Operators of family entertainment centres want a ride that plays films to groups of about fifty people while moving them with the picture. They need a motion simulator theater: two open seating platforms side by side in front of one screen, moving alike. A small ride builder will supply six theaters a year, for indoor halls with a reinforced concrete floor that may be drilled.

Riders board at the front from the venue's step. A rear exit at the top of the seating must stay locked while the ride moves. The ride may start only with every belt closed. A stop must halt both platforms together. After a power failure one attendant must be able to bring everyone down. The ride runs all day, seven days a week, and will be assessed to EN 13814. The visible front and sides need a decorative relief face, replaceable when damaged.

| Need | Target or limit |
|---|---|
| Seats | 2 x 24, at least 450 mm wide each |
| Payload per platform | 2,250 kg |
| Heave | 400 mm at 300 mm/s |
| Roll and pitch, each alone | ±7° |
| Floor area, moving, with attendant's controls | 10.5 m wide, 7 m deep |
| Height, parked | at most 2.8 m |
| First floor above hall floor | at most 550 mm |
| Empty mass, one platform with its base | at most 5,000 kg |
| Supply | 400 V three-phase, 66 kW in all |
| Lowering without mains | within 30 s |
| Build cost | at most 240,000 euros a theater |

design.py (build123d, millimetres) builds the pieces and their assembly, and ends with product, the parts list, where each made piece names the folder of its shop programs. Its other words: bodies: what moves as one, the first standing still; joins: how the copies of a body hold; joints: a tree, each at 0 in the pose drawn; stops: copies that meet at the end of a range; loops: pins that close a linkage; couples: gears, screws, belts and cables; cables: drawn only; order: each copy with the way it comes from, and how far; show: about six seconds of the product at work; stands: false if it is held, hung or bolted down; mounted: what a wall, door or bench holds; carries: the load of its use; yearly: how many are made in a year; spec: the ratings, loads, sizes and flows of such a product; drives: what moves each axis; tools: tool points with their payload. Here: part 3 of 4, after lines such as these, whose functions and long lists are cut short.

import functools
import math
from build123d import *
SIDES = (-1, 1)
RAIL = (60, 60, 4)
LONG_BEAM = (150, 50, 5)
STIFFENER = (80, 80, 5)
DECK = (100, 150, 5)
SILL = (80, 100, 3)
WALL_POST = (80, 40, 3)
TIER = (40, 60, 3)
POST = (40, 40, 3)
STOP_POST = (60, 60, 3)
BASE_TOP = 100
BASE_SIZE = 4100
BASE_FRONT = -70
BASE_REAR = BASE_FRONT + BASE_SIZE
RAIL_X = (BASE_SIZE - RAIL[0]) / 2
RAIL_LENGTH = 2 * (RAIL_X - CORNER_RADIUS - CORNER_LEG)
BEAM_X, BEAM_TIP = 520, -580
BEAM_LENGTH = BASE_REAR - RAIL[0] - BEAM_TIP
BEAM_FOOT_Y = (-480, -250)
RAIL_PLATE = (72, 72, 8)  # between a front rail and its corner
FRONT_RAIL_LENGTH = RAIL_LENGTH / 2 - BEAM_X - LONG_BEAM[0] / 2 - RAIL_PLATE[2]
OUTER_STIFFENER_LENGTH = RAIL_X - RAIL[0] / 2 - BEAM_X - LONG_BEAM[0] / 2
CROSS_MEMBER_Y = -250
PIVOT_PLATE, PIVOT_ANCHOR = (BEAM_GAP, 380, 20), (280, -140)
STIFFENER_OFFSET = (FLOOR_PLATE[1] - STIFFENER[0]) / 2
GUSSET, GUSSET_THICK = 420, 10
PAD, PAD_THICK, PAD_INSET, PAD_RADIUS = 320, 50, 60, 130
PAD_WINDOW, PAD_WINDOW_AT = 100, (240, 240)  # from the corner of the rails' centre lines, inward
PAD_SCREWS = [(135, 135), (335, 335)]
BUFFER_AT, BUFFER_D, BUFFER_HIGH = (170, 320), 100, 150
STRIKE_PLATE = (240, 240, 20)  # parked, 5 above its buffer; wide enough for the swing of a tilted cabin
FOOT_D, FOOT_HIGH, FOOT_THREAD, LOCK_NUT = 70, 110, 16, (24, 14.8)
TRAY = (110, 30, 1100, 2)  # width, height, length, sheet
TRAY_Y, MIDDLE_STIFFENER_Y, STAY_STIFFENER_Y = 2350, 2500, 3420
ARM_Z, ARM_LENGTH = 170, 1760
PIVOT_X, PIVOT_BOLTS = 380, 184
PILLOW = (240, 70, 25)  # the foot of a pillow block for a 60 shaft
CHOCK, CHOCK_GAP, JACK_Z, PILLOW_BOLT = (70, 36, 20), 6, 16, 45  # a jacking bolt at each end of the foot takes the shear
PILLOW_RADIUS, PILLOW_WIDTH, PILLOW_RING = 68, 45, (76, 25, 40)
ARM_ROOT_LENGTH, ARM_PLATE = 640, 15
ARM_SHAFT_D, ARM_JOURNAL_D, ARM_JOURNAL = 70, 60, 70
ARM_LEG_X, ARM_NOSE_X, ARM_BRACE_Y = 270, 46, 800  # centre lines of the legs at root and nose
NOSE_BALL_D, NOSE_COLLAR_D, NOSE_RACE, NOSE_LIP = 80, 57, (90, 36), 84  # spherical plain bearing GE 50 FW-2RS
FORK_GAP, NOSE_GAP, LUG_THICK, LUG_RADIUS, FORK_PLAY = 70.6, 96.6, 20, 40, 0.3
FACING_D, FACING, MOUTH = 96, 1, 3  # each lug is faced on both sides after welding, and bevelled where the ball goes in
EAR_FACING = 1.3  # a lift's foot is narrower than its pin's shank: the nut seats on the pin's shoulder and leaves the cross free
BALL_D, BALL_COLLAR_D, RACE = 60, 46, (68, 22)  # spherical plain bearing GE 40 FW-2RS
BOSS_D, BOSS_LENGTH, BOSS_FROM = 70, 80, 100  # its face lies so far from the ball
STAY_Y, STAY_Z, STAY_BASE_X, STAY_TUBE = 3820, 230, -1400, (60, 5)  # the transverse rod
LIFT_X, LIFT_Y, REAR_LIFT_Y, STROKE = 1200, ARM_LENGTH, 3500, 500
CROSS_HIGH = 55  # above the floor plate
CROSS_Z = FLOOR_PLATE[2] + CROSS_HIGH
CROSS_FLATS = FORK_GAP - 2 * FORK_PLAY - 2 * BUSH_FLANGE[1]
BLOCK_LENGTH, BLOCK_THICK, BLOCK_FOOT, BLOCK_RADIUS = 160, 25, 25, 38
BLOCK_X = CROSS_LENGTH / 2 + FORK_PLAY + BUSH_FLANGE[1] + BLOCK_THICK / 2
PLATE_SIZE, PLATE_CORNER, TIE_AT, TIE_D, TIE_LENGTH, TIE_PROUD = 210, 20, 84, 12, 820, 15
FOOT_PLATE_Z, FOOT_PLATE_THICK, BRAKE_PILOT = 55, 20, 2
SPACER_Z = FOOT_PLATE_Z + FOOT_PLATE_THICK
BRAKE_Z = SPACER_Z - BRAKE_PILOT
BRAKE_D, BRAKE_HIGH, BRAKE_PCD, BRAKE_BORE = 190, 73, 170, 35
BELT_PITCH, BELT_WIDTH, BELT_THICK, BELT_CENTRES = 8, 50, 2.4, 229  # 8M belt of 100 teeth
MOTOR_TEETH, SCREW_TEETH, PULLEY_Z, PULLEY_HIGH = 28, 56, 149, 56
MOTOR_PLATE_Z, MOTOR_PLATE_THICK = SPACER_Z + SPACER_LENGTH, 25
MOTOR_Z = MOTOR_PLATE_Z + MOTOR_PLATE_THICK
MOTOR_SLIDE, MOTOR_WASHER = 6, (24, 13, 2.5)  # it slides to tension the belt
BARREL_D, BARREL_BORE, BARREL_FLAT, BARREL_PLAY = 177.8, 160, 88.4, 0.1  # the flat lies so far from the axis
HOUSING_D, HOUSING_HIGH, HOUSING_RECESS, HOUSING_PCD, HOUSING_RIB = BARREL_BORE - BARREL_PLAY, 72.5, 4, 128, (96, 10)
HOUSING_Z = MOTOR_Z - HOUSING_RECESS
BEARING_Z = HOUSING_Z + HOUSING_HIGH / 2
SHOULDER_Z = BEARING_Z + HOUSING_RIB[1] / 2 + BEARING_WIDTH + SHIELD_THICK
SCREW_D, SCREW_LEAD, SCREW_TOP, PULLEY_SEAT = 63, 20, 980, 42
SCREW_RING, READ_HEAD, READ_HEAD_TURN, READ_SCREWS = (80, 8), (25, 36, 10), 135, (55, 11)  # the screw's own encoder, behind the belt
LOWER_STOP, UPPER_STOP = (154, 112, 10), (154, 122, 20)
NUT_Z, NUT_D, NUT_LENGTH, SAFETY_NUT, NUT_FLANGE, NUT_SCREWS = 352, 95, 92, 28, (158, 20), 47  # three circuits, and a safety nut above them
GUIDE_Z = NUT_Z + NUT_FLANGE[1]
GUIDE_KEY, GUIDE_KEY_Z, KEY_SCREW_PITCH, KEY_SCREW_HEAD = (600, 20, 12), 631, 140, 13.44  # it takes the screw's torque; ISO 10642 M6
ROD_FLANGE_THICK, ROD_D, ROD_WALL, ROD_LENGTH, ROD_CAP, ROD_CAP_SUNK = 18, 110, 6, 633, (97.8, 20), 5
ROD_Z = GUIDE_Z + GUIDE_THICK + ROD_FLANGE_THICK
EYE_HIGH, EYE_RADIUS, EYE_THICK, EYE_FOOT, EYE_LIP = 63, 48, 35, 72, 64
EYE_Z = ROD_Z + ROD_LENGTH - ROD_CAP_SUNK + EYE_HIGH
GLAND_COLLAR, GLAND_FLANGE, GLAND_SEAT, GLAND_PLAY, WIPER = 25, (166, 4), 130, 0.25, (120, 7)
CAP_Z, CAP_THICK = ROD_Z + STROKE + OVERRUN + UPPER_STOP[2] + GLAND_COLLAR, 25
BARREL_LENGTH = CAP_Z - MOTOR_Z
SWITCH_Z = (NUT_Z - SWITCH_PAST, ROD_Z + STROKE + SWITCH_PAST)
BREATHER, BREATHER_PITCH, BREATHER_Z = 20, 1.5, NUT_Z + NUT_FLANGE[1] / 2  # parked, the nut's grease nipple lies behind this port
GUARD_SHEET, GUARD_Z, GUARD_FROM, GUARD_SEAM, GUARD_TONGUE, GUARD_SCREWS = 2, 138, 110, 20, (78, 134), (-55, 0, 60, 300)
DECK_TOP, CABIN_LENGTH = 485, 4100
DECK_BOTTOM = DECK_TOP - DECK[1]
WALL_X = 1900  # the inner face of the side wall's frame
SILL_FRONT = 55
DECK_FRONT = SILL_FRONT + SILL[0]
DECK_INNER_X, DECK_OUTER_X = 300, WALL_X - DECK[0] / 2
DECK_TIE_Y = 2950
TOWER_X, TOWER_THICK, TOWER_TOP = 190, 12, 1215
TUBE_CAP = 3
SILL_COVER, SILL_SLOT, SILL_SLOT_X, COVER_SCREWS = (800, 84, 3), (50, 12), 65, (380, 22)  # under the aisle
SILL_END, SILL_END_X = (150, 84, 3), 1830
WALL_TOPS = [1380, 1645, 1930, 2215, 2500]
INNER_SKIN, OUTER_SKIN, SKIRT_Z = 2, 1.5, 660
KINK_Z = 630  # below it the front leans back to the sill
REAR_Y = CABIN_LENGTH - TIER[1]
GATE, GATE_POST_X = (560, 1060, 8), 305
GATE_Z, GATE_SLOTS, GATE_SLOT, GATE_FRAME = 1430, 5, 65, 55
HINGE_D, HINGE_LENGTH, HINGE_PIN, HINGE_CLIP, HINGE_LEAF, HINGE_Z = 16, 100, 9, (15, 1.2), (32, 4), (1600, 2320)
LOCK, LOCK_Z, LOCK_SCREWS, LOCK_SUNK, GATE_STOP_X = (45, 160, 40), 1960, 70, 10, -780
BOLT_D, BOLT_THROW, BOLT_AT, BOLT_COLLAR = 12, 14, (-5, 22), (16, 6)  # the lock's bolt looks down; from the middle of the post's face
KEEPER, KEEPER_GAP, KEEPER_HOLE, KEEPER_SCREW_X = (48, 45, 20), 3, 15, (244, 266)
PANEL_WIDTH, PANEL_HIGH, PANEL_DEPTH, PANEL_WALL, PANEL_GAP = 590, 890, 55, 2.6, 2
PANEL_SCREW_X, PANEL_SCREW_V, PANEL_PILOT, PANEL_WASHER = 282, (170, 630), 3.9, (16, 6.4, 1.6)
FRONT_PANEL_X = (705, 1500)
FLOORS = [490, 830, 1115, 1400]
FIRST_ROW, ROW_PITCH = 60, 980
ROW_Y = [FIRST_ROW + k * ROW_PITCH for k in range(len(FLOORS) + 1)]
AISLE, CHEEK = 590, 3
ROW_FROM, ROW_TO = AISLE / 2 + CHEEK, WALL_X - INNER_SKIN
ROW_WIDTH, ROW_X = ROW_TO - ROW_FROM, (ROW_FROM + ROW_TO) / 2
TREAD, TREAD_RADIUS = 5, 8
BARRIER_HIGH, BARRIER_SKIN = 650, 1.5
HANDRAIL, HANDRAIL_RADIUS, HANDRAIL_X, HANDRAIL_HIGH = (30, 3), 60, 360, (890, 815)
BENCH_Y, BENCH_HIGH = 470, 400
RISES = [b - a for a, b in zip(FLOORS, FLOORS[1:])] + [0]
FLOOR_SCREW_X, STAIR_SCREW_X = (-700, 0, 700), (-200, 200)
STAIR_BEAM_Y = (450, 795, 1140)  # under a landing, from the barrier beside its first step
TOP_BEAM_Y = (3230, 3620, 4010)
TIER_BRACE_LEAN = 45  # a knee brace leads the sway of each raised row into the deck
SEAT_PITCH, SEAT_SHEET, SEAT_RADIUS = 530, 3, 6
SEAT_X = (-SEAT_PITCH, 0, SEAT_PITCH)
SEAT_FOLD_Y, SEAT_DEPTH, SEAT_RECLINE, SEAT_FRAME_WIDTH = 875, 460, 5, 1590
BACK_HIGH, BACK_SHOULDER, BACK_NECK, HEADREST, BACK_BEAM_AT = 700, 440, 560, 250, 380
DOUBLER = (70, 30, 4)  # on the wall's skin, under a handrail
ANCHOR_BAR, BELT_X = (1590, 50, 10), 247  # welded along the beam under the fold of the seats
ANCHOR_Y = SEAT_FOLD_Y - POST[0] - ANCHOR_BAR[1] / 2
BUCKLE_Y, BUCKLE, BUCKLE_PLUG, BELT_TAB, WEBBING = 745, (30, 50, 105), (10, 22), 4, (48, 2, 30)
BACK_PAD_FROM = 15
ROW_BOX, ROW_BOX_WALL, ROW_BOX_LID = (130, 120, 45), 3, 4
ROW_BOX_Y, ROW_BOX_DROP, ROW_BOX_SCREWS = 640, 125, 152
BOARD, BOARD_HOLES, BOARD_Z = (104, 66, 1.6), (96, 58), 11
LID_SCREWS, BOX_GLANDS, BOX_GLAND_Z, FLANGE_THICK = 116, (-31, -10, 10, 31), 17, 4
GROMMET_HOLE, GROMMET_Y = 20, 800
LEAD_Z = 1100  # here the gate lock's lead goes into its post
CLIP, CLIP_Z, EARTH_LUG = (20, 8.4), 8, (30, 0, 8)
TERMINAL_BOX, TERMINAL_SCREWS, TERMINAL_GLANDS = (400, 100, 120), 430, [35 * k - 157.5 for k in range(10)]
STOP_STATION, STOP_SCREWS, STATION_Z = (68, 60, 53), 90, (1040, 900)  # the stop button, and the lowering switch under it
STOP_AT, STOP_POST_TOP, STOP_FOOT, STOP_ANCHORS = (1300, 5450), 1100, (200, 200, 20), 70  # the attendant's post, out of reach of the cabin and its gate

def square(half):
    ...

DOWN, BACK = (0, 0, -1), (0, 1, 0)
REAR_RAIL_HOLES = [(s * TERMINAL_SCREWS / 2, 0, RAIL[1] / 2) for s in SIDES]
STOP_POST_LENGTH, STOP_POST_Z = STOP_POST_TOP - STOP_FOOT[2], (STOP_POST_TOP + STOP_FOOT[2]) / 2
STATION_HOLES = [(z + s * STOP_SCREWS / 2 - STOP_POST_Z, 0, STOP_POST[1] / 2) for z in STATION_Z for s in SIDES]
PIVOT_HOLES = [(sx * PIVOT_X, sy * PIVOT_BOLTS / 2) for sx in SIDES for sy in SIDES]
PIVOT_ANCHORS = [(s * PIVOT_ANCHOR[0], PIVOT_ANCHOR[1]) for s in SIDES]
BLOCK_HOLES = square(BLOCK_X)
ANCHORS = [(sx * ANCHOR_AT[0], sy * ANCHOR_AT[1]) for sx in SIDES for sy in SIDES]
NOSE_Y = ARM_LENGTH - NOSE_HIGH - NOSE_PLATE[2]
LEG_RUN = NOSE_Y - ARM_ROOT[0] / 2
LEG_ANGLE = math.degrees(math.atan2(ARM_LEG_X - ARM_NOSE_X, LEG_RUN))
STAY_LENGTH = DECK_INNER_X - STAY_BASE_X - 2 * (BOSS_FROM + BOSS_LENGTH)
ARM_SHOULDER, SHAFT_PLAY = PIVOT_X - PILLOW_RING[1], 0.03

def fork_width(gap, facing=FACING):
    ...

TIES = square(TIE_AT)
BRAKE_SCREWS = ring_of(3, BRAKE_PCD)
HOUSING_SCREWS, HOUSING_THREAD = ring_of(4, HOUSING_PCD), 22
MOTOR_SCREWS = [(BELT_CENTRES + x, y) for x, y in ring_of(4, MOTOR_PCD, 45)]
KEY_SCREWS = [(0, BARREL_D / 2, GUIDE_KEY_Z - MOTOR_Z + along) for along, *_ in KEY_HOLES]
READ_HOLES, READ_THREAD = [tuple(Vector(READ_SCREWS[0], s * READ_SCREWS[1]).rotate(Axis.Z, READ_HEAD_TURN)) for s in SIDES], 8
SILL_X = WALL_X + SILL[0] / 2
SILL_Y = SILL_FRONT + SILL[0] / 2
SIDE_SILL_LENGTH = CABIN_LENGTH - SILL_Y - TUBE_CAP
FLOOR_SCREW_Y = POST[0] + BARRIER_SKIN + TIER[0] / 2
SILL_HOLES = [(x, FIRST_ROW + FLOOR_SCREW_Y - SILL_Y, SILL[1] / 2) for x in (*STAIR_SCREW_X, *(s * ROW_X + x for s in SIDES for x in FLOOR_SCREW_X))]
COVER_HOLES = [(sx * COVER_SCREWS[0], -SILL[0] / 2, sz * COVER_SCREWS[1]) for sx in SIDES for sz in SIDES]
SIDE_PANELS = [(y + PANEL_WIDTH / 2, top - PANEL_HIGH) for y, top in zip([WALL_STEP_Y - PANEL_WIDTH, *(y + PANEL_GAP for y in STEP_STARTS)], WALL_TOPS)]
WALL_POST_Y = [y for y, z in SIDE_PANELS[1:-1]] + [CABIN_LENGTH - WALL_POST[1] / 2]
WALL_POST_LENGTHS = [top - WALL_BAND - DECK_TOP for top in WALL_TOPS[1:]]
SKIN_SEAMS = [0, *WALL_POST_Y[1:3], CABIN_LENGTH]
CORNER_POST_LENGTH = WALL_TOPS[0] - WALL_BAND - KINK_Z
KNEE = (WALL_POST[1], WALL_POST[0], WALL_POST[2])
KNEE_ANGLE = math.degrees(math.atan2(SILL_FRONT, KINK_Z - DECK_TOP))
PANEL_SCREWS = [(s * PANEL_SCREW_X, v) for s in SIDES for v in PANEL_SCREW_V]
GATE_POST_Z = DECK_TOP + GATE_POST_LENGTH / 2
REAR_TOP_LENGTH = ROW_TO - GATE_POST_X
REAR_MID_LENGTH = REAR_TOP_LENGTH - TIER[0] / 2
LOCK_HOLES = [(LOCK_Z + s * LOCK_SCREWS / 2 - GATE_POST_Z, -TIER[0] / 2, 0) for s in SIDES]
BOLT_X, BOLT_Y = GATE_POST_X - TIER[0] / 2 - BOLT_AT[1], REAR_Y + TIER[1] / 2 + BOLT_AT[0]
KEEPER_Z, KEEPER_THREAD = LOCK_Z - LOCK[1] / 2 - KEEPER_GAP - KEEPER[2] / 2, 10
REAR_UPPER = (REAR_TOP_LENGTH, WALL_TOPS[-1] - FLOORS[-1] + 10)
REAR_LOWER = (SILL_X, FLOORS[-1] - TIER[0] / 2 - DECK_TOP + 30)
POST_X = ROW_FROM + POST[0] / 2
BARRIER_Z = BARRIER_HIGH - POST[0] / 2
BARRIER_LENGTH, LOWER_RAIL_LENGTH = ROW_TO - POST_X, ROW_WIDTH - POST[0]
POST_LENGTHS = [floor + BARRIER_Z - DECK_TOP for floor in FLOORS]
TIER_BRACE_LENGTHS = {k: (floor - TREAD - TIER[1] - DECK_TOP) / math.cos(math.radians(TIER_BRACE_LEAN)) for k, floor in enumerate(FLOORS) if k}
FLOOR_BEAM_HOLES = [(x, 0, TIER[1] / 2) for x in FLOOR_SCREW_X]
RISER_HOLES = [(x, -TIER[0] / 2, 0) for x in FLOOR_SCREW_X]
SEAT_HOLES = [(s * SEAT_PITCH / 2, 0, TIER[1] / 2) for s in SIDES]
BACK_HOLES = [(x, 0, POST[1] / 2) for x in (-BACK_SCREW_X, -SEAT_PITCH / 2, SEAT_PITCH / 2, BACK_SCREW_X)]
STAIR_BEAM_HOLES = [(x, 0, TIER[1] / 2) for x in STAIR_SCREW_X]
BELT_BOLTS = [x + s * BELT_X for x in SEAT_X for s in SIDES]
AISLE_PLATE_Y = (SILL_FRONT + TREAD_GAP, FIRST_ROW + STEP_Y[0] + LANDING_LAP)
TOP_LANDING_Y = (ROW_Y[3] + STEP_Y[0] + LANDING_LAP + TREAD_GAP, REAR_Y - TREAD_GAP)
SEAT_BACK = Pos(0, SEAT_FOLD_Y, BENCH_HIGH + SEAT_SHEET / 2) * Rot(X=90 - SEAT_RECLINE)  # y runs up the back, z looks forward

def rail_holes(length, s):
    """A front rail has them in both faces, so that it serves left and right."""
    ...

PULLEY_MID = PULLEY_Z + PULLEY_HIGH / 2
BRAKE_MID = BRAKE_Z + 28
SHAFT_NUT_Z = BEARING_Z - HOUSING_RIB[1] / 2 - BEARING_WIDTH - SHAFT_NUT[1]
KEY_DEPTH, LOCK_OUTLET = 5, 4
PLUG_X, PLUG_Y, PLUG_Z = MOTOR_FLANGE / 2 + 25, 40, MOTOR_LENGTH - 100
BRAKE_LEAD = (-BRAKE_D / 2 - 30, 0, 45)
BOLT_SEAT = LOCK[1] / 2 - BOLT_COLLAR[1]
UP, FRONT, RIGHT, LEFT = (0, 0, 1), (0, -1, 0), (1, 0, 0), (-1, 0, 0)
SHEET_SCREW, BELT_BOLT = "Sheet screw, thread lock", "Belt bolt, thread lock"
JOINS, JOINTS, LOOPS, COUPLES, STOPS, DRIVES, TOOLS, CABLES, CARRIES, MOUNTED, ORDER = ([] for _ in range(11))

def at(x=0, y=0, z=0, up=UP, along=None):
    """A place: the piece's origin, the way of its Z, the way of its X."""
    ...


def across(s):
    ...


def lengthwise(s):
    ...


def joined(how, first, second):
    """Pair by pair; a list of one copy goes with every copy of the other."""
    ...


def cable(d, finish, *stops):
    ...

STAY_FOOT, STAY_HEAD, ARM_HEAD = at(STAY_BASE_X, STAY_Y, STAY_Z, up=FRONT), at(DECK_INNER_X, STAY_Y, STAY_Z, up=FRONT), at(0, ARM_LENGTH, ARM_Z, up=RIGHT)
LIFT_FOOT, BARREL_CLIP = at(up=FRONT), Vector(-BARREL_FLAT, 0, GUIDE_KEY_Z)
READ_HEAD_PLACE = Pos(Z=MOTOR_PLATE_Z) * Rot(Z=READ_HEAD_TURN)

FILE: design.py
CHOCKS = [at(sx * PIVOT_X, sy * (PILLOW[0] / 2 + CHOCK_GAP), BASE_TOP, up=lengthwise(sy), along=across(-sy)) for sx in SIDES for sy in SIDES]
BASE_STUDS = [at(-TERMINAL_BOX[0] / 2 - 110, BASE_REAR - RAIL[0] / 2, BASE_TOP), at(BEAM_X - 40, 500, BASE_TOP, along=FRONT)]
CABIN_STUD = at(DECK_INNER_X - DECK[0], ARM_LENGTH - DECK[0] / 2, DECK_TOP - 50, up=FRONT, along=DOWN)
LIFT_HEADS = [*(at(s * LIFT_X, LIFT_Y, CROSS_Z + EYE_Z, up=FRONT) for s in SIDES), at(0, REAR_LIFT_Y, CROSS_Z + EYE_Z, up=LEFT, along=FRONT)]


def lift_stands():
    """Where each lift stands: x is the way to its motor."""
    return {"left": Pos(-LIFT_X, LIFT_Y), "right": Pos(LIFT_X, LIFT_Y) * Rot(Z=180), "rear": Pos(0, REAR_LIFT_Y) * Rot(Z=-90)}


def build_base(cabin, floor):
    b, rail_z, beam_z, low_z = floor.aside(), BASE_TOP - RAIL[1] / 2, BASE_TOP - LONG_BEAM[1] / 2, BASE_TOP - STIFFENER[1] / 2
    middle, near, far = BASE_FRONT + BASE_SIZE / 2, BASE_FRONT + RAIL[0] / 2, BASE_REAR - RAIL[0] / 2
    corners = [Pos(x, y) * Rot(Z=turn) for x, y, turn in ((-RAIL_X, near, 0), (RAIL_X, near, 90), (-RAIL_X, far, 270), (RAIL_X, far, 180))]
    plates = [Pos(-LIFT_X, LIFT_Y), Pos(LIFT_X, LIFT_Y), Pos(0, REAR_LIFT_Y), Pos(STAY_BASE_X, STAY_STIFFENER_Y + STIFFENER_OFFSET)]
    outer_x, front_x = (BEAM_X + LONG_BEAM[0] / 2 + length / 2 for length in (OUTER_STIFFENER_LENGTH, FRONT_RAIL_LENGTH))

    beams = b.put("Long beam", *(at(s * BEAM_X, BEAM_TIP + BEAM_LENGTH / 2, beam_z, along=BACK) for s in SIDES))
    both = [beams[:1], beams[1:]]
    b.put("Beam cap", *(at(s * BEAM_X, BEAM_TIP, beam_z, up=FRONT) for s in SIDES), way=FRONT, weld=[beams])
    b.put("Cross member", at(0, CROSS_MEMBER_Y, beam_z), weld=both)
    pivot = b.put("Pivot plate", at(z=BASE_TOP - PIVOT_PLATE[2]), weld=both)
    b.put("Pillow chock", *CHOCKS, weld=[pivot])
    b.put("Anchor packer", *(at(*hole) for hole in PIVOT_ANCHORS), way=DOWN, weld=[pivot])
    inner = b.put("Inner stiffener", *(at(0, y, low_z) for y in (REAR_LIFT_Y - STIFFENER_OFFSET, REAR_LIFT_Y + STIFFENER_OFFSET, MIDDLE_STIFFENER_Y)), weld=both)
    outer = b.put("Outer stiffener", *(at(s * outer_x, y, low_z) for y in (LIFT_Y - STIFFENER_OFFSET, LIFT_Y + STIFFENER_OFFSET, STAY_STIFFENER_Y) for s in SIDES), weld=[beams])
    fronts = b.put("Front rail", *(at(s * front_x, near, rail_z) for s in SIDES), weld=[beams])
    butts = b.put("Rail plate", *(at(s * (RAIL_LENGTH / 2 - RAIL_PLATE[2]), near, rail_z, up=across(s)) for s in SIDES), weld=[fronts])
    sides = b.put("Side rail", *(at(s * RAIL_X, middle, rail_z, along=BACK) for s in SIDES), weld=[outer])
    rear = b.put("Rear rail", at(0, far, rail_z), weld=both)
    bends = b.put("Base corner", *(c * Pos(Z=rail_z) for c in corners), weld=[sides, butts + rear * 2])
    b.put("Corner gusset", *(c * Pos(Z=BASE_TOP) for c in corners), weld=[bends])
    pads = b.put("Floor plate", *plates, way=DOWN, weld=[[*outer[:2], inner[0], outer[4]]])
    joined("weld", pads[:3], [*outer[2:4], inner[1]])
    b.fork("Base lug", STAY_FOOT, [pads[3:]])
    b.put("Cable tray", *(at(s * BEAM_X, TRAY_Y + TRAY[2] / 2, BASE_TOP, along=BACK) for s in SIDES), weld=[beams])
    for stud, seat in zip(BASE_STUDS, (rear, beams[1:])):
        b.put("Earth stud", stud, weld=[seat])
    feet = [*((at(s * BEAM_X, y), BASE_TOP - LONG_BEAM[1]) for s in SIDES for y in BEAM_FOOT_Y), *((c * Pos(*PAD_WINDOW_AT), BASE_TOP) for c in corners)]
    b.put("Lock nut", *(foot * Pos(Z=under - LOCK_NUT[1]) for foot, under in feet), way=DOWN)
    b.put("Levelling foot", *(foot for foot, _ in feet), way=DOWN)
    floor.fit(f"{cabin} base", b)

    anchors = floor.put("Floor anchor", *(plate * Pos(*hole) for plate in plates for hole in ANCHORS))
    MOUNTED.extend(pads + anchors + floor.put("Pivot anchor", *(at(*hole) for hole in PIVOT_ANCHORS)))
    top = BASE_TOP + GUSSET_THICK
    floor.put("Corner pad", *(c * Pos(Z=top) for c in corners))
    floor.put("Pad screw", *(c * Pos(*hole, top + PAD_THICK) for c in corners for hole in PAD_SCREWS))
    floor.put("Parking buffer", *(at(x, y, top + PAD_THICK) for x, y in BUFFERS))
    floor.rivet_nuts(rear[0], REAR_RAIL_HOLES, UP)
    floor.put("Terminal box", at(0, far, BASE_TOP))
    floor.put(SHEET_SCREW, *(at(x, far, BASE_TOP + FLANGE_THICK) for x, *_ in REAR_RAIL_HOLES))

def build_stop_post(cabin, floor):
    spot = floor.within(Pos(*STOP_AT))
    p = spot.aside()
    foot = p.put("Post foot", at())
    post = p.put("Stop post", at(z=STOP_POST_Z, up=LEFT, along=UP), weld=[foot])
    p.put("Post cap", at(z=STOP_POST_TOP), weld=[post])
    spot.fit(f"{cabin} stop post", p)
    MOUNTED.extend(foot + spot.put("Floor anchor", *(at(*hole) for hole in square(STOP_ANCHORS))))
    spot.rivet_nuts(post[0], STATION_HOLES, UP)
    for piece, z in zip(("Emergency stop button", "Lowering switch"), STATION_Z):
        station = spot.within(at(-STOP_POST[1] / 2, 0, z, up=LEFT, along=UP))
        station.put(piece, at())
        station.put("Station screw, nylon patch", *(at(s * STOP_SCREWS / 2, 0, FLANGE_THICK) for s in SIDES))

    face, end, outlet = -STOP_POST[1] / 2, STOP_STATION[0] / 2, -STOP_POST[1] / 2 - 30
    cable(*BUS, spot.stop((outlet, 0, STATION_Z[0] - end), DOWN), spot.stop((outlet, 0, STATION_Z[1] + end), DOWN))
    cable(*BUS, spot.stop((outlet, 0, STATION_Z[1] - end), DOWN), *(spot.clip(post[0], (face, 0, z), DOWN, LEFT) for z in (650, 200)),
          spot.stop((-STOP_FOOT[0] / 2 - 20, 0, STOP_FOOT[2] + 15), (-1, 0, -0.3)), spot.stop((-400, -200, 6), (-1, -1.5, 0)), floor.stop((520, BASE_REAR + 400, 6), (-0.35, -1, 0)),
          floor.stop((330, BASE_REAR + 40, BASE_TOP + 20), (-1, -1, 0.3)), floor.stop((TERMINAL_BOX[0] / 2, TERMINAL_Y, BASE_TOP + 30), LEFT))


BUFFERS = [(s * (RAIL_X - BUFFER_AT[0]), y) for y in (BASE_FRONT + RAIL[0] / 2 + BUFFER_AT[1], BASE_REAR - RAIL[0] / 2 - BUFFER_AT[1]) for s in SIDES]


def rod_end(bench, ball, way, bore, seat):
    """A rod end with its jam nut, screwed into a boss that lies behind the ball; its ball goes with the body seat."""
    bench.put("Jam nut", at(*(Vector(ball) - Vector(way) * BOSS_FROM), up=way), way=way)
    sideways = tuple(Vector(bore).cross(Vector(way)))
    bench.unit(("Rod end", at(*ball, up=way, along=sideways), None), ("Rod end ball", at(*ball, up=bore), seat), way=way)


def build_links(cabin, floor):
    arm, pivot = f"{cabin} guide arm", floor.within(Pos(Z=ARM_Z))
    a = pivot.aside(arm)
    root = a.put("Arm root", at())
    ends = [a.put("Arm plate", at(s * (ARM_ROOT_LENGTH + ARM_PLATE) / 2, up=RIGHT), way=across(s), weld=[root]) for s in SIDES]
    a.put("Arm shaft", at(up=RIGHT), way=RIGHT, travel=2 * PIVOT_X + 100, weld=ends)
    lean = [tuple(Vector(0, 1).rotate(Axis.Z, s * LEG_ANGLE)) for s in SIDES]
    legs = a.put("Arm leg", *(at(s * (ARM_LEG_X + ARM_NOSE_X) / 2, NOSE_Y - LEG_RUN / 2, up=(0, 0, s), along=way) for s, way in zip(SIDES, lean)), weld=[root])
    a.put("Arm brace", at(0, ARM_BRACE_Y), weld=[legs])
    nose = a.put("Nose plate", at(0, NOSE_Y, up=BACK), way=BACK, weld=[legs])
    ball = at(0, ARM_LENGTH, up=RIGHT, along=DOWN)
    a.spherical("Nose", ball, a.put("Nose eye", ball, way=BACK, weld=[nose]), NOSE_RACE, cabin)
    for s in SIDES:
        a.unit(("Pillow block", at(s * PIVOT_X, 0, BASE_TOP - ARM_Z, along=BACK), "base"), ("Pillow block ring", at(s * PIVOT_X, up=across(s), along=lengthwise(s)), None), way=across(s))
    a.put("Set screw", *(at(s * (PIVOT_X + PILLOW_RING[2] - 8), 0, (ARM_JOURNAL_D - SHAFT_PLAY) / 2 + 10) for s in SIDES))
    floor.fit(arm, a)
    floor.put("Pillow bolt", *(at(*hole, BASE_TOP + PILLOW[2]) for hole in PIVOT_HOLES))
    for chock in map(floor.within, CHOCKS):
        chock.put("Lock nut", at(0, JACK_Z, CHOCK[2]), travel=30)
        chock.put("Pillow bolt", at(0, JACK_Z, PILLOW_BOLT - CHOCK_GAP), travel=PILLOW_BOLT + 10)

    stay = f"{cabin} transverse rod"
    r, middle = floor.aside(stay, Pos(0, STAY_Y, STAY_Z)), (STAY_BASE_X + DECK_INNER_X) / 2
    tube = r.put("Transverse tube", at(middle))
    for s in SIDES:
        r.put("Threaded boss", at(middle + s * STAY_LENGTH / 2, up=across(s)), way=across(s), weld=[tube])
    for s, x, seat in ((-1, STAY_BASE_X, "base"), (1, DECK_INNER_X, cabin)):
        rod_end(r, (x, 0, 0), across(s), BACK, seat)
    floor.fit(stay, r)
    floor.pin(STAY_FOOT, (0, 0, 300))

    # These joints only follow the lifts. The lifts' ranges are coupled: 8 degrees of roll or pitch needs about half the stroke in heave.
    # The safety controller keeps them so; if it failed, the strike plates would land on the buffers.
    pivot.joint(arm, "hinge", "base", (0, 0, 0), RIGHT, range=[-2, 17])
    pivot.joint(cabin, "ball", arm, (0, ARM_LENGTH, 0), UP, range={"tilt": [-13, 13], "lean": [-10, 26], "turn": [-5, 5]})
    r.joint(stay, "ball", "base", (STAY_BASE_X, 0, 0), RIGHT, range={"tilt": [-5, 5], "lean": [-2, 24], "turn": [-5, 5]})
    LOOPS.append({"type": "ball", "between": [stay, cabin], "at": r.point(DECK_INNER_X, 0, 0)})


def build_lift(cabin, side, stand):
    """One electric cylinder on its cross; stand has its origin at the centre of the cross."""
    lift = f"{cabin} {side} lift"
    cross, barrel, spindle, rotor = (f"{lift} {word}" for word in ("cross", "barrel", "screw", "rotor"))

    c = stand.aside(cross)
    hub = c.put("Cross", at(up=RIGHT, along=DOWN))
    for s in SIDES:
        c.put("Flanged bush", at(0, s * CROSS_FLATS / 2, up=lengthwise(s)), way=lengthwise(s), press=[hub])
    for s in SIDES:
        k = c.aside("base")
        block = k.put("Cross block", at(s * BLOCK_X, up=RIGHT))
        k.put("Flanged bush", at(s * (BLOCK_X - BLOCK_THICK / 2), up=across(-s)), way=across(-s), press=[block])
        c.fit(f"{cross} block {s}", k, across(s))
    stand.fit(cross, c)
    stand.put("Lift screw", *(at(*hole, BLOCK_FOOT - CROSS_HIGH) for hole in BLOCK_HOLES))

    g = stand.aside(barrel)
    shaft, nut = g.unit(("Ball screw", at(), spindle), ("Ball nut", at(z=NUT_Z), lift))
    g.put("Guide plate", at(z=GUIDE_Z), body=lift, travel=ROD_LENGTH + 50)
    r, head = g.aside(lift), at(z=EYE_Z, up=FRONT)
    flange = r.put("Rod flange", at(z=ROD_Z - ROD_FLANGE_THICK))
    tube = r.put("Rod tube", at(z=ROD_Z), weld=[flange])
    cap = r.put("Rod cap", at(z=EYE_Z - EYE_HIGH - ROD_CAP[1]), weld=[tube])
    r.spherical("Spherical", head, r.put("Rod eye", head, weld=[cap]), RACE, cabin)
    g.fit(f"{lift} rod", r, travel=ROD_LENGTH + 50)
    g.put("Lift screw", *(at(*hole, NUT_Z + 12, up=DOWN) for hole in square(NUT_SCREWS)), way=DOWN, travel=60, body=lift)

    h, reach = g.aside(), SHOULDER_Z
    housing = h.put("Bearing housing", at(z=HOUSING_Z))
    h.put("Lower stop", at(z=HOUSING_Z + HOUSING_HIGH), glue=[housing])
    rings = {s: at(z=BEARING_Z + s * HOUSING_RIB[1] / 2, up=(0, 0, s)) for s in SIDES}
    g.put("Bearing shield", rings[1], way=DOWN, travel=reach, body=spindle)
    # The cups are pressed into the housing before it meets the shaft; here each goes in with its cone
    upper = g.unit(("Bearing cup", rings[1], None), ("Bearing cone", rings[1], spindle), way=DOWN, travel=reach)
    g.fit(f"{lift} housing", h, DOWN, reach)
    lower = g.unit(("Bearing cup", rings[-1], None), ("Bearing cone", rings[-1], spindle), way=DOWN, travel=reach)
    joined("press", upper[0] + lower[0], housing)
    g.put("Shaft nut", at(z=SHAFT_NUT_Z), way=DOWN, body=spindle)
    m = g.aside()
    plate = m.put("Motor plate", at(z=MOTOR_PLATE_Z))
    m.put("Shaft seal", at(z=MOTOR_PLATE_Z), press=[plate])
    g.fit(f"{lift} motor plate", m, DOWN)
    g.put("Housing screw", *(at(*hole, MOTOR_PLATE_Z, up=DOWN) for hole in HOUSING_SCREWS), way=DOWN)
    g.put("Encoder ring", at(z=MOTOR_PLATE_Z - 1 - SCREW_RING[1]), way=DOWN, body=spindle, glue=[shaft])
    g.put("Encoder head", READ_HEAD_PLACE, way=DOWN)
    g.put("Encoder screw", *(at(x, y, MOTOR_PLATE_Z - READ_HEAD[2] + 4, up=DOWN) for x, y, _ in READ_HOLES), way=DOWN)
    stator, core = g.unit(("Servo motor stator", at(BELT_CENTRES, 0, MOTOR_Z), None), ("Servo motor rotor", at(BELT_CENTRES, 0, MOTOR_Z), rotor))
    for piece, under in (("Motor washer", 0), ("Lift screw", MOTOR_WASHER[2])):
        g.put(piece, *(at(*hole, MOTOR_PLATE_Z - under, up=DOWN) for hole in MOTOR_SCREWS), way=DOWN)
    pulleys = []
    for piece, x, body in (("Motor pulley", BELT_CENTRES, rotor), ("Screw pulley", 0, spindle)):
        g.put("Pulley key", at(x + PULLEY_SEAT / 2 - KEY_DEPTH, 0, PULLEY_MID), way=RIGHT, travel=20, body=body)
        pulleys += g.put(piece, at(x, 0, PULLEY_MID), way=DOWN, body=body)
        g.put("Set screw", at(x, PULLEY_SEAT / 2 + 10, PULLEY_MID, up=BACK), way=BACK, body=body)
    belt = g.place("Timing belt", [at(z=PULLEY_MID)])
    g.steps.append({"put": belt, "in_place": "wound"})  # it is endless, and is looped over the pulleys while the foot is off
    g.put("Brake key", at(BRAKE_BORE / 2 - KEY_DEPTH, 0, BRAKE_MID), way=RIGHT, travel=20, body=spindle)
    t = g.aside(frame=Pos(Z=MOTOR_Z))
    outer = t.put("Barrel", at())
    t.put("Guide key", at(0, (BARREL_BORE - GUIDE_KEY[2]) / 2, GUIDE_KEY_Z - MOTOR_Z, up=BACK, along=UP), travel=BARREL_LENGTH)
    t.put("Key screw", *(at(*hole, up=BACK) for hole in KEY_SCREWS), way=BACK, travel=30)
    g.fit(f"{lift} tube", t, travel=EYE_Z)
    g.put("Tie spacer", *(at(*hole, SPACER_Z) for hole in TIES), way=DOWN)
    g.put("Tie rod", *(at(*hole, CAP_Z + CAP_THICK + TIE_PROUD) for hole in TIES), travel=300)
    k = g.aside()
    plate = k.put("Cap plate", at(z=CAP_Z))
    gland = k.put("Gland", at(z=CAP_Z), way=DOWN, press=[plate])
    k.put("Upper stop", at(z=CAP_Z - GLAND_COLLAR - UPPER_STOP[2]), way=DOWN, glue=[gland])
    k.put("Rod wiper", at(z=CAP_Z + CAP_THICK - WIPER[1]), press=[gland])
    g.fit(f"{lift} cap", k, travel=300)
    g.put("Tie nut", *(at(*hole, CAP_Z + CAP_THICK) for hole in TIES), travel=40)

    f = g.aside()
    foot = f.put("Foot plate", at(z=FOOT_PLATE_Z))
    f.fork("Foot ear", LIFT_FOOT, [foot], DOWN, facing=EAR_FACING)
    f.unit(("Brake body", at(z=BRAKE_Z), None), ("Brake rotor", at(z=BRAKE_Z), spindle))
    f.put("Brake screw", *(at(*hole, BRAKE_Z + BRAKE_HIGH - 8) for hole in BRAKE_SCREWS))
    g.fit(f"{lift} foot", f, DOWN)
    g.put("Lift screw", *(at(*hole, FOOT_PLATE_Z, up=DOWN) for hole in TIES), way=DOWN)
    g.put("Stroke switch", *(at(-BARREL_FLAT, 0, z, up=LEFT) for z in SWITCH_Z), way=LEFT)
    g.clip(outer[0], BARREL_CLIP, DOWN, LEFT)
    g.put("Breather", at(0, -BARREL_D / 2, BREATHER_Z, up=FRONT), way=FRONT)
    g.put("Belt guard", at(z=GUARD_Z), way=RIGHT, travel=300)
    g.put("Pulley shroud", at(z=GUARD_Z), way=LEFT, travel=300)
    for s in SIDES:
        g.put(SHEET_SCREW, *(at(x, s * (PLATE_SIZE / 2 + GUARD_SHEET), MOTOR_PLATE_Z + MOTOR_PLATE_THICK / 2, up=lengthwise(s)) for x in GUARD_SCREWS), way=lengthwise(s))
    stand.fit(barrel, g)
    # Until the cabin is pinned on, the erectors' stays hold each lift upright by its tie rods
    stand.within(Location(), barrel).pin(LIFT_FOOT, (-155, 0, 0), (0, 0, EYE_Z + 200), facing=EAR_FACING)

    stand.joint(cross, "hinge", "base", (0, 0, 0), RIGHT, range=[-12, 12])
    stand.joint(barrel, "hinge", cross, (0, 0, 0), BACK, range=[-12, 12])
    stand.joint(lift, "slide", barrel, (0, 0, CAP_Z), UP, range=[0, STROKE], after={f"{cabin} {other} lift": STROKE / 2 for other in lift_stands() if other != side})
    stand.joint(spindle, "hinge", barrel, (0, 0, BEARING_Z), UP)
    stand.joint(rotor, "hinge", barrel, (BELT_CENTRES, 0, MOTOR_Z), UP)
    LOOPS.append({"type": "ball", "between": [lift, cabin], "at": stand.point(0, 0, EYE_Z)})
    COUPLES.append({"follows": spindle, "drive": lift, "ratio": -360 / SCREW_LEAD, "between": shaft + nut, "unit": True})
    COUPLES.append({"follows": rotor, "drive": spindle, "between": pulleys, "belt": belt[0]})
    DRIVES.append({"joint": lift, "by": stator + core, "rated": 32000, "peak": 50000, "speed": 300, "brake": True})


def weld_deck(b):
    z, rear = DECK_TOP - DECK[1] / 2, CABIN_LENGTH - DECK[0] / 2
    ends = b.put("Deck end", at(0, DECK_FRONT + DECK[0] / 2, z), at(0, rear, z))
    for s in SIDES:
        b.put("Deck cap", *(at(s * (WALL_X - TUBE_CAP), y, z, up=across(s)) for y in (DECK_FRONT + DECK[0] / 2, rear)), way=across(s), weld=[ends])
    outer, inner = (b.put("Deck beam", *(at(s * x, (DECK_FRONT + CABIN_LENGTH) / 2, z, along=BACK) for s in SIDES), weld=[ends[:1], ends[1:]]) for x in (DECK_OUTER_X, DECK_INNER_X))
    crossing = [b.put("Deck cross beam", *(at(s * (DECK_OUTER_X + DECK_INNER_X) / 2, y, z) for s in SIDES), weld=[outer, inner]) for y in (LIFT_Y - DECK_INNER_X, LIFT_Y + DECK_INNER_X, DECK_TIE_Y)]
    ties = b.put("Deck tie", at(0, ARM_LENGTH, z), at(0, DECK_TIE_Y, z), weld=[inner[:1], inner[1:]])
    z = DECK_TOP - SILL[1] / 2
    front = b.put("Front sill", at(0, SILL_Y, z), weld=[ends[:1]])
    sills = b.put("Side sill", *(at(s * SILL_X, SILL_Y + SIDE_SILL_LENGTH / 2, z, up=(0, 0, s), along=BACK) for s in SIDES), weld=[outer, front])
    b.put("Sill cap", *(at(s * SILL_X, CABIN_LENGTH - TUBE_CAP, z, up=BACK) for s in SIDES), way=BACK, weld=[sills])
    b.put("Sill end plate", *(at(s * SILL_END_X, SILL_FRONT, z, up=FRONT) for s in SIDES), way=FRONT, weld=[front])
    b.put("Strike plate", *(at(x, y, DECK_BOTTOM - STRIKE_PLATE[2]) for x, y in BUFFERS), way=DOWN, weld=[outer])
    b.put("Earth stud", CABIN_STUD, way=FRONT, weld=[ties[:1]])
    hangers = b.fork("Deck hanger", ARM_HEAD, [ties[:1]], DOWN, NOSE_GAP)
    b.put("Hanger rib", *(at(s * (fork_width(NOSE_GAP) / 2 + FACING), ARM_LENGTH, DECK_BOTTOM, up=lengthwise(-s), along=across(s)) for s in SIDES[::-1]), way=DOWN, weld=[hangers, ties[:1]])
    b.fork("Rod hanger", STAY_HEAD, [inner[1:]], DOWN)
    feet = [[crossing[0][:1], crossing[1][:1]], [crossing[0][1:], crossing[1][1:]], [inner[:1], inner[1:]]]
    for head, beams in zip(LIFT_HEADS, feet):
        plates = b.within(head * Rot(X=-90) * Pos(Z=-CROSS_Z - EYE_Z)).put("Tower plate", *(at(s * (TOWER_X + TOWER_THICK / 2), up=RIGHT) for s in SIDES), weld=beams)
        b.fork("Tower bridge", head, [plates[:1], plates[1:]])
    return ends, inner, outer, front, sills


def weld_side_wall(b, s, sill):
    """The frame and the inner skin; the outer skin follows last."""
    slope = tuple(Vector(0, -SILL_FRONT, KINK_Z - DECK_TOP).normalized())
    knee = b.put("Corner knee", at(s * SILL_X, (SILL_FRONT + KNEE[0] / math.cos(math.radians(KNEE_ANGLE))) / 2, (DECK_TOP + KINK_Z) / 2, up=LEFT, along=slope), weld=[sill])
    posts = b.put("Corner post", at(s * SILL_X, WALL_POST[1] / 2, KINK_Z + CORNER_POST_LENGTH / 2, up=BACK, along=UP), weld=[knee])
    for k, (y, length) in enumerate(zip(WALL_POST_Y, WALL_POST_LENGTHS)):
        posts = posts + b.put(f"Wall post {'ABCD'[k]}", at(s * SILL_X, y, DECK_TOP + length / 2, up=BACK, along=UP), weld=[sill])
    band = b.put("Wall band", at(s * SILL_X), weld=[posts])
    frames = [[band, *([post] for post in carried)] for carried in (posts[:3], posts[2:4], posts[3:])]
    skins = [b.put(f"Inner skin {'ABC'[k]}", at(s * (WALL_X - INNER_SKIN / 2), up=RIGHT), weld=frame, travel=2 * WALL_TOPS[-1]) for k, frame in enumerate(frames)]
    return skins, frames


def weld_rear_wall(b, end, skins):
    y, threshold = CABIN_LENGTH - TIER[1] / 2, FLOORS[-1]
    jambs = [b.put(piece, at(s * GATE_POST_X, y, GATE_POST_Z, up=lengthwise(s), along=UP), weld=[end])[0] for s, piece in zip(SIDES, ("Hinge post", "Lock post"))]
    b.put("Threshold", at(0, y, threshold - TIER[0] / 2), way=BACK, weld=[jambs])
    rail = b.put("Rear mid rail", *(at(s * (ROW_TO - REAR_MID_LENGTH / 2), y, threshold - TIER[0] / 2) for s in SIDES), way=BACK, weld=[jambs, skins])
    tops = b.put("Rear top rail", *(at(s * (GATE_POST_X + REAR_TOP_LENGTH / 2), y, WALL_TOPS[-1] - TIER[0] / 2, up=lengthwise(s), along=across(s)) for s in SIDES), way=BACK, weld=[jambs, skins])
    b.put("Rear upper skin", *(at(s * (GATE_POST_X + REAR_TOP_LENGTH / 2), REAR_Y, WALL_TOPS[-1] - REAR_UPPER[1] / 2 - 10, up=FRONT) for s in SIDES), way=FRONT, weld=[jambs, tops, rail])
    return rail, jambs, tops


def weld_rows(b, s, beam, outer_beam, front_sill, skins, jamb):
    """One side of the aisle: cheeks, barriers and the beams under floors and seats."""
    def wall(y):
        return skins[sum(y > seam for seam in SKIN_SEAMS[1:3])]

    cheeks = []
    for k, (y, floor) in enumerate(zip(ROW_Y, FLOORS)):
        row, line, turned_up = b.within(Pos(0, y, floor)), POST[0] / 2, lengthwise(s)
        post = b.put(f"Barrier post {'ABCD'[k]}", at(s * POST_X, y + line, DECK_TOP + POST_LENGTHS[k] / 2, up=turned_up, along=UP), weld=[beam if k else front_sill, *cheeks[-1:]], travel=1000)
        rail = row.put("Barrier rail" if k else "Front top rail", at(s * (ROW_TO - BARRIER_LENGTH / 2), line, BARRIER_Z, up=turned_up, along=across(s)), weld=[post, wall(y)])
        pad = row.put("Doubler", at(s * ROW_TO, POST[0] - DOUBLER[0] / 2, HANDRAIL_HIGH[k > 0] - HANDRAIL[0] / 2, up=across(-s)), weld=[wall(y)])
        row.put("Row handrail" if k else "Front handrail", at(0, line, along=across(s)), weld=[rail, pad])
        cheek = row.put(f"Aisle cheek {'ABCD'[k]}", at(s * (ROW_FROM - CHEEK / 2), up=RIGHT), way=across(-s), weld=[beam, *cheeks[-1:], *([] if RISES[k] else [jamb])])
        skin = row.put("Barrier skin", at(s * ROW_X, POST[0] + BARRIER_SKIN, (BARRIER_HIGH - TREAD) / 2 - (4 if k else 1) * TREAD, up=FRONT), way=BACK, weld=[post, rail])
        if k:
            joist = row.put("Floor beam", at(s * ROW_X, FLOOR_SCREW_Y, -TREAD - TIER[1] / 2), weld=[cheek, skin, wall(y)])
            heel = at(s * DECK_OUTER_X, y + FLOOR_SCREW_Y, DECK_TOP, up=lengthwise(-s), along=UP)
            b.put(f"Tier brace {'ABCD'[k]}", heel * Rot(Z=TIER_BRACE_LEAN) * Pos(TIER_BRACE_LENGTHS[k] / 2), way=BACK, weld=[outer_beam, joist])
        else:
            row.put("Front lower rail", at(s * (ROW_TO - LOWER_RAIL_LENGTH / 2), line, PANEL_SCREW_V[0], up=turned_up, along=across(s)), way=FRONT, weld=[post, skin, wall(y)])
        seats = row.within(Pos(s * ROW_X))
        seats.put("Bench beam", at(0, BENCH_Y + TIER[0] / 2, BENCH_HIGH - TIER[1] / 2), weld=[cheek, wall(y + BENCH_Y + TIER[0] / 2)])
        fold = seats.put("Fold beam", at(0, SEAT_FOLD_Y - POST[0] / 2, BENCH_HIGH - POST[1] / 2), weld=[cheek, wall(y + SEAT_FOLD_Y)])
        seats.put("Anchor bar", at(0, ANCHOR_Y, BENCH_HIGH - ANCHOR_BAR[2] / 2), weld=[fold])
        seats.put("Back beam", SEAT_BACK * Pos(0, BACK_BEAM_AT, -(SEAT_SHEET + POST[1]) / 2), weld=[cheek, wall(y + ROW_PITCH)])
        cheeks.append(cheek)
    return cheeks


def build_cabin(cabin, floor):
    b = floor.aside(cabin)
    ends, inner, outer, front, sills = weld_deck(b)
    walls = [weld_side_wall(b, s, [sill]) for s, sill in zip(SIDES, sills)]
    rail, jambs, tops = weld_rear_wall(b, ends[1:], [skins[2][0] for skins, _ in walls])
    left, right = (weld_rows(b, s, [beam], [edge], front, skins, [jamb]) for s, beam, edge, (skins, _), jamb in zip(SIDES, inner, outer, walls, jambs))
    for k in range(3):
        for n, y in enumerate(STAIR_BEAM_Y):
            b.put("Stair beam", at(0, ROW_Y[k] + y, FLOORS[k + 1] - TREAD - TIER[1] / 2), weld=[left[k + n // 2], right[k + n // 2]])
    b.put("Stair beam", *(at(0, y, FLOORS[-1] - TREAD - TIER[1] / 2) for y in TOP_BEAM_Y), weld=[left[3], right[3]])
    for s, (_, frames), mid in zip(SIDES, walls, rail):
        for k, frame in enumerate(frames):
            b.put(f"Outer skin {'ABC'[k]}", at(s * (WALL_X + WALL_POST[0] + OUTER_SKIN / 2), up=RIGHT), way=across(s), weld=frame)
        b.put("Rear lower skin", at(s * SILL_X / 2, CABIN_LENGTH, FLOORS[-1] - TIER[0] / 2 - REAR_LOWER[1] / 2, up=BACK), way=BACK, weld=[[mid], ends[1:]])
    hinge = (-(GATE[0] + 5) / 2, CABIN_LENGTH + HINGE_D / 2)
    gate = f"{cabin} gate"
    leaf = b.put("Gate", at(0, CABIN_LENGTH, GATE_Z + GATE[1] / 2, up=FRONT), way=BACK, body=gate)
    for z in HINGE_Z:
        lower, upper = b.unit(("Hinge pin half", at(*hinge, z), None), ("Hinge socket half", at(*hinge, z), gate), way=BACK)
        joined("weld", lower + upper, jambs[:1] + leaf)
    floor.fit(cabin, b, travel=1000)

    c = floor.within(Location(), cabin)
    for head in LIFT_HEADS:
        c.pin(head, (0, 0, 50), nut_first=((0, -25, 0), (0, 0, -72)))
    c.pin(ARM_HEAD, (0, -60, 0), (0, 0, 100), (0, -380, 0), (0, 0, WALL_TOPS[-1]), kind="Nose pin")
    c.pin(STAY_HEAD, (0, 0, 40), (LIFT_X / 2, 0, 0))

    latch = c.within(at(GATE_POST_X - TIER[0] / 2, REAR_Y + TIER[1] / 2, LOCK_Z, up=LEFT, along=BACK))
    c.rivet_nuts(jambs[1], LOCK_HOLES, FRONT)
    latch.put("Grommet", *(at(0, LOCK_Z - z, -TIER[2] / 2) for z in (LEAD_Z, LOCK_Z)), travel=20)
    catch = f"{cabin} gate bolt"
    lock, bolt = latch.unit(("Gate lock", at(), None), ("Lock bolt", at(BOLT_AT[0], BOLT_SEAT, BOLT_AT[1], up=FRONT, along=DOWN), catch))
    latch.put("Lock screw", *(at(0, s * LOCK_SCREWS / 2, LOCK[2] - LOCK_SUNK) for s in SIDES))
    keeper = c.put("Gate keeper", at(BOLT_X, BOLT_Y, KEEPER_Z), way=DOWN, travel=60, body=gate)
    c.put(SHEET_SCREW, *(at(x, CABIN_LENGTH, KEEPER_Z, up=BACK) for x in KEEPER_SCREW_X), way=BACK, body=gate)
    bumper = c.put("Gate stop", at(GATE_STOP_X, CABIN_LENGTH, WALL_TOPS[-1] - TIER[0] / 2 - 2, up=BACK), way=BACK, glue=[tops[:1]])
    # The lock's spring throws the bolt; only its solenoid or its key draws it back
    c.joint(catch, "slide", cabin, (BOLT_X, BOLT_Y, LOCK_Z - BOLT_SEAT), UP, range=[0, BOLT_THROW], holds_by=bolt + lock)
    c.joint(gate, "hinge", cabin, (*hinge, HINGE_Z[0]), UP, range=[0, 180], after={catch: BOLT_THROW}, holds_by=keeper + bolt)
    STOPS.extend({"joint": catch, "at": end, "between": bolt + lock} for end in (0, BOLT_THROW))
    STOPS.extend({"joint": gate, "at": angle, "between": leaf + other} for angle, other in ((0, lock), (180, bumper)))
    return ends


def row_box_frame(k):
    return at(AISLE / 2, ROW_Y[k] + ROW_BOX_Y, FLOORS[k] + RISES[k] - ROW_BOX_DROP, up=LEFT, along=FRONT)

def fit_out(c):
    """Rivet nuts, boxes, floors, stair, seats and panels."""
    for piece, holes, way in (("Front sill", SILL_HOLES, UP), ("Front sill", COVER_HOLES, FRONT), ("Floor beam", FLOOR_BEAM_HOLES, UP), ("Bench beam", RISER_HOLES, FRONT),
                              ("Bench beam", SEAT_HOLES, UP), ("Back beam", BACK_HOLES, UP)):
        for tube in c.copies_of(piece):
            c.rivet_nuts(tube, holes, way)
    beams = c.copies_of("Stair beam")
    for tube in beams[::3] + beams[2::3]:
        c.rivet_nuts(tube, STAIR_BEAM_HOLES, UP)
    for piece, length in (("Front top rail", BARRIER_LENGTH), ("Front lower rail", LOWER_RAIL_LENGTH)):
        for s, tube in zip(SIDES, c.copies_of(piece)):
            c.rivet_nuts(tube, rail_holes(length, -s), (0, 0, -s))

    for k, (y, floor) in enumerate(zip(ROW_Y, FLOORS)):
        box = c.within(row_box_frame(k))
        box.put("Row box", at(), travel=60)
        box.put("Box screw", *(at(s * ROW_BOX_SCREWS / 2, 0, FLANGE_THICK) for s in SIDES), travel=60)
        box.put("Belt monitor board", at(z=BOARD_Z), travel=60)
        box.put("Board screw", *(at(sx * BOARD_HOLES[0] / 2, sy * BOARD_HOLES[1] / 2, BOARD_Z + BOARD[2]) for sx in SIDES for sy in SIDES), travel=60)
        box.put("Row box lid", at(z=ROW_BOX[2]), travel=60)
        box.put("Lid screw", *(at(s * LID_SCREWS / 2, 0, ROW_BOX[2] + ROW_BOX_LID) for s in SIDES), travel=60)
        for s in SIDES:
            c.put("Grommet", at(s * (ROW_FROM - CHEEK / 2), y + GROMMET_Y, floor + RISES[k] - ROW_BOX_DROP, up=across(-s)), way=across(-s), travel=20)

    cover = c.within(at(0, SILL_FRONT, DECK_TOP - SILL[1] / 2, up=FRONT))
    cover.put("Sill cover", at())
    cover.put("Cover screw, thread lock", *(at(x, z, SILL_COVER[2]) for x, _, z in COVER_HOLES), travel=30)
    c.put("Aisle plate", at(0, sum(AISLE_PLATE_Y) / 2, DECK_TOP))
    screws = [(FIRST_ROW + FLOOR_SCREW_Y, FLOORS[0])]
    for k in range(3):
        c.put("Upper flight" if k else "First flight", at(0, ROW_Y[k], FLOORS[k]))
        screws += [(ROW_Y[k] + y, FLOORS[k + 1]) for y in STAIR_BEAM_Y[::2]]
    c.put("Top landing", at(0, sum(TOP_LANDING_Y) / 2, FLOORS[-1] - TREAD))
    screws += [(y, FLOORS[-1]) for y in TOP_BEAM_Y[::2]]
    c.put(SHEET_SCREW, *(at(x, y, z) for y, z in screws for x in STAIR_SCREW_X), travel=30)

    for y, floor in zip(ROW_Y, FLOORS):
        for s in SIDES:
            row, pan = c.within(Pos(s * ROW_X, y, floor)), BENCH_HIGH + SEAT_SHEET
            row.put("Row floor", at(), travel=1000)
            row.put(SHEET_SCREW, *(at(x, FLOOR_SCREW_Y) for x in FLOOR_SCREW_X), travel=30)
            row.put(SHEET_SCREW, *(at(x, BENCH_Y - TREAD, BENCH_HIGH - TIER[1] / 2, up=FRONT) for x in FLOOR_SCREW_X), way=FRONT, travel=30)
            frame = row.put("Seat frame", at(), travel=800)
            row.put(SHEET_SCREW, *(at(x, BENCH_Y + TIER[0] / 2, pan) for x, *_ in SEAT_HOLES), travel=30)
            row.within(SEAT_BACK).put(SHEET_SCREW, *(at(x, BACK_BEAM_AT, SEAT_SHEET / 2) for x, *_ in BACK_HOLES), travel=30)
            pads = row.put("Seat pad", *(at(x, SEAT_FOLD_Y - SEAT_DEPTH, pan) for x in SEAT_X), glue=[frame])
            row.put("Lap belt", *(at(x, ANCHOR_Y, pan) for x in SEAT_X))
            row.put(BELT_BOLT, *(at(x, ANCHOR_Y, pan + BELT_TAB) for x in BELT_BOLTS), travel=30)
            row.put("Back pad", *(SEAT_BACK * Pos(x, BACK_PAD_FROM, SEAT_SHEET / 2) for x in SEAT_X), glue=[frame], travel=700)
            CARRIES.append({"on": pads, "newtons": round(len(pads) * RIDER_KG * 9.81)})

    for k, (y, floor, trim) in enumerate(zip(ROW_Y, FLOORS, ("Front", "Middle", "Middle", "Rear"))):
        c.put(f"{trim} cheek trim", *(at(s * (ROW_FROM - CHEEK / 2), y, floor, up=RIGHT) for s in SIDES), way=(0, -0.6, 0.8), travel=50, glue=[c.copies_of(f"Aisle cheek {'ABCD'[k]}")])

    front = [at(s * x, FIRST_ROW, FLOORS[0], up=FRONT) for s in SIDES for x in FRONT_PANEL_X]
    sides = [at(s * (WALL_X + WALL_POST[0] + OUTER_SKIN), y, z, up=across(s), along=lengthwise(s)) for s in SIDES for y, z in SIDE_PANELS]
    for faces, fixing in ((front, "Front panel screw"), (sides, "Side panel screw")):
        for panel in map(c.within, faces):
            panel.put("Relief panel", at(), travel=80)
            for piece, high in (("Panel washer", 0), (fixing, PANEL_WASHER[2])):
                panel.put(piece, *(at(u, v, PANEL_WALL + high) for u, v in PANEL_SCREWS), travel=80)


PAYLOAD_KG = 2250
RIDER_KG = PAYLOAD_KG / (2 * len(SEAT_X) * len(FLOORS))

# ---- Cables
# The ties that hold them in the trays are left out

POWER, ENCODER, BRAKE_CORD, BUS, LEAD = (18, "orange rubber"), (9, "grey rubber"), (10, "black rubber"), (6.5, "#5b3f86 rubber"), (4.5, "black rubber")
EARTH = (7.5, "green and yellow rubber")
BASE_RUN, TRAY_LANES = BASE_TOP + 12, (40, 15, -12, -38)  # the height at which cables lie; their places across a tray, from the outside in
TERMINAL_Y = BASE_REAR - RAIL[0] / 2
HEADER_Y, HEADER_Z = -BOARD[1] / 2, BOX_GLAND_Z


def from_gland(floor, k):
    return floor.stop((TERMINAL_GLANDS[k], TERMINAL_Y - TERMINAL_BOX[1] / 2 - 21, BASE_TOP + 20), FRONT)


def through_tray(floor, s, gland, lane):
    x = s * (BEAM_X + TRAY_LANES[lane])
    return [from_gland(floor, gland), floor.stop((s * (abs(TERMINAL_GLANDS[gland]) + 15), STAY_Y, BASE_RUN), (0.25 * s, -1, 0)),
            *(floor.stop((x, y, BASE_RUN), FRONT) for y in (TRAY_Y + TRAY[2] + 20, TRAY_Y + TRAY[2] - 100, TRAY_Y))]


def wire_lifts(cabin, floor):
    """Power, encoder and brake cords from the terminal box, each with a loop where the lift swings."""
    for (side, stand), s in zip(lift_stands().items(), (-1, 1, 0)):
        foot = floor.within(stand * Pos(Z=CROSS_Z))
        barrel, low = foot.within(Location(), f"{cabin} {side} lift barrel"), BASE_RUN - CROSS_Z
        for kind, y in ((POWER, -PLUG_Y), (ENCODER, PLUG_Y)):
            x, z = BELT_CENTRES + PLUG_X, MOTOR_Z + PLUG_Z - 40
            rise = [barrel.stop((x + 35, y, MOTOR_Z), UP), barrel.stop((x, y, z), UP)]
            if s:
                lane = 1 if y * s < 0 else 2
                run = [*through_tray(floor, s, lane if s < 0 else 9 - lane, lane), foot.stop((LIFT_X - BEAM_X - 60, y - 70 * s, low), (-1, s, 0)), foot.stop((x + 170, y, low), LEFT)]
            else:
                out = math.copysign(200, y)
                run = [from_gland(floor, 4 if y < 0 else 6), foot.stop((-STIFFENER_OFFSET, out / 3, low), (1, out / 300, 0)), foot.stop((0, out, low), RIGHT),
                       foot.stop((STIFFENER_OFFSET, out, low), RIGHT)]
            cable(*kind, *run, *rise)
        box = (BRAKE_LEAD[0], 0, BRAKE_Z + BRAKE_LEAD[2])
        if s:
            run = [*through_tray(floor, s, 0 if s < 0 else 9, 0), foot.stop((300, -s * (STIFFENER_OFFSET + 90), low), LEFT), foot.stop((-100, -s * STIFFENER_OFFSET, low), (-1, s, 0)),
                   foot.stop((box[0] - 100, -s * 70, box[2] - 20), (0, s, 0.3))]
        else:
            run = [from_gland(floor, 5), foot.stop((-STIFFENER_OFFSET - 30, 120, low + 40), RIGHT)]
        cable(*BRAKE_CORD, *run, barrel.stop(box, RIGHT))
        tail, held = -BARREL_BORE / 2 - 40.5, barrel.stop(BARREL_CLIP + Vector(LEFT) * CLIP_Z, DOWN)
        for z, y, clips in zip(SWITCH_Z, (-12, 12), ([], [held, barrel.stop((tail - 10, 20, SWITCH_Z[0] + 60), (-0.2, 0, -1))])):
            cable(*LEAD, barrel.stop((tail, 0, z), LEFT), barrel.stop((tail - 28, y, z - 30), DOWN), *clips, barrel.stop((tail - 20, y, MOTOR_PLATE_Z), DOWN),
                  barrel.stop((box[0] + 12, y, box[2] + 18), DOWN))
        cable(*LEAD, barrel.within(READ_HEAD_PLACE).stop((SCREW_RING[0] / 2 + 1 + READ_HEAD[0], 0, -READ_HEAD[2] / 2), RIGHT), barrel.stop((-82, 56, PULLEY_Z + PULLEY_HIGH), (-1, -0.1, -0.6)),
              barrel.stop((-97, 48, PULLEY_Z), DOWN), barrel.stop((box[0] + 23, 25, box[2]), FRONT))
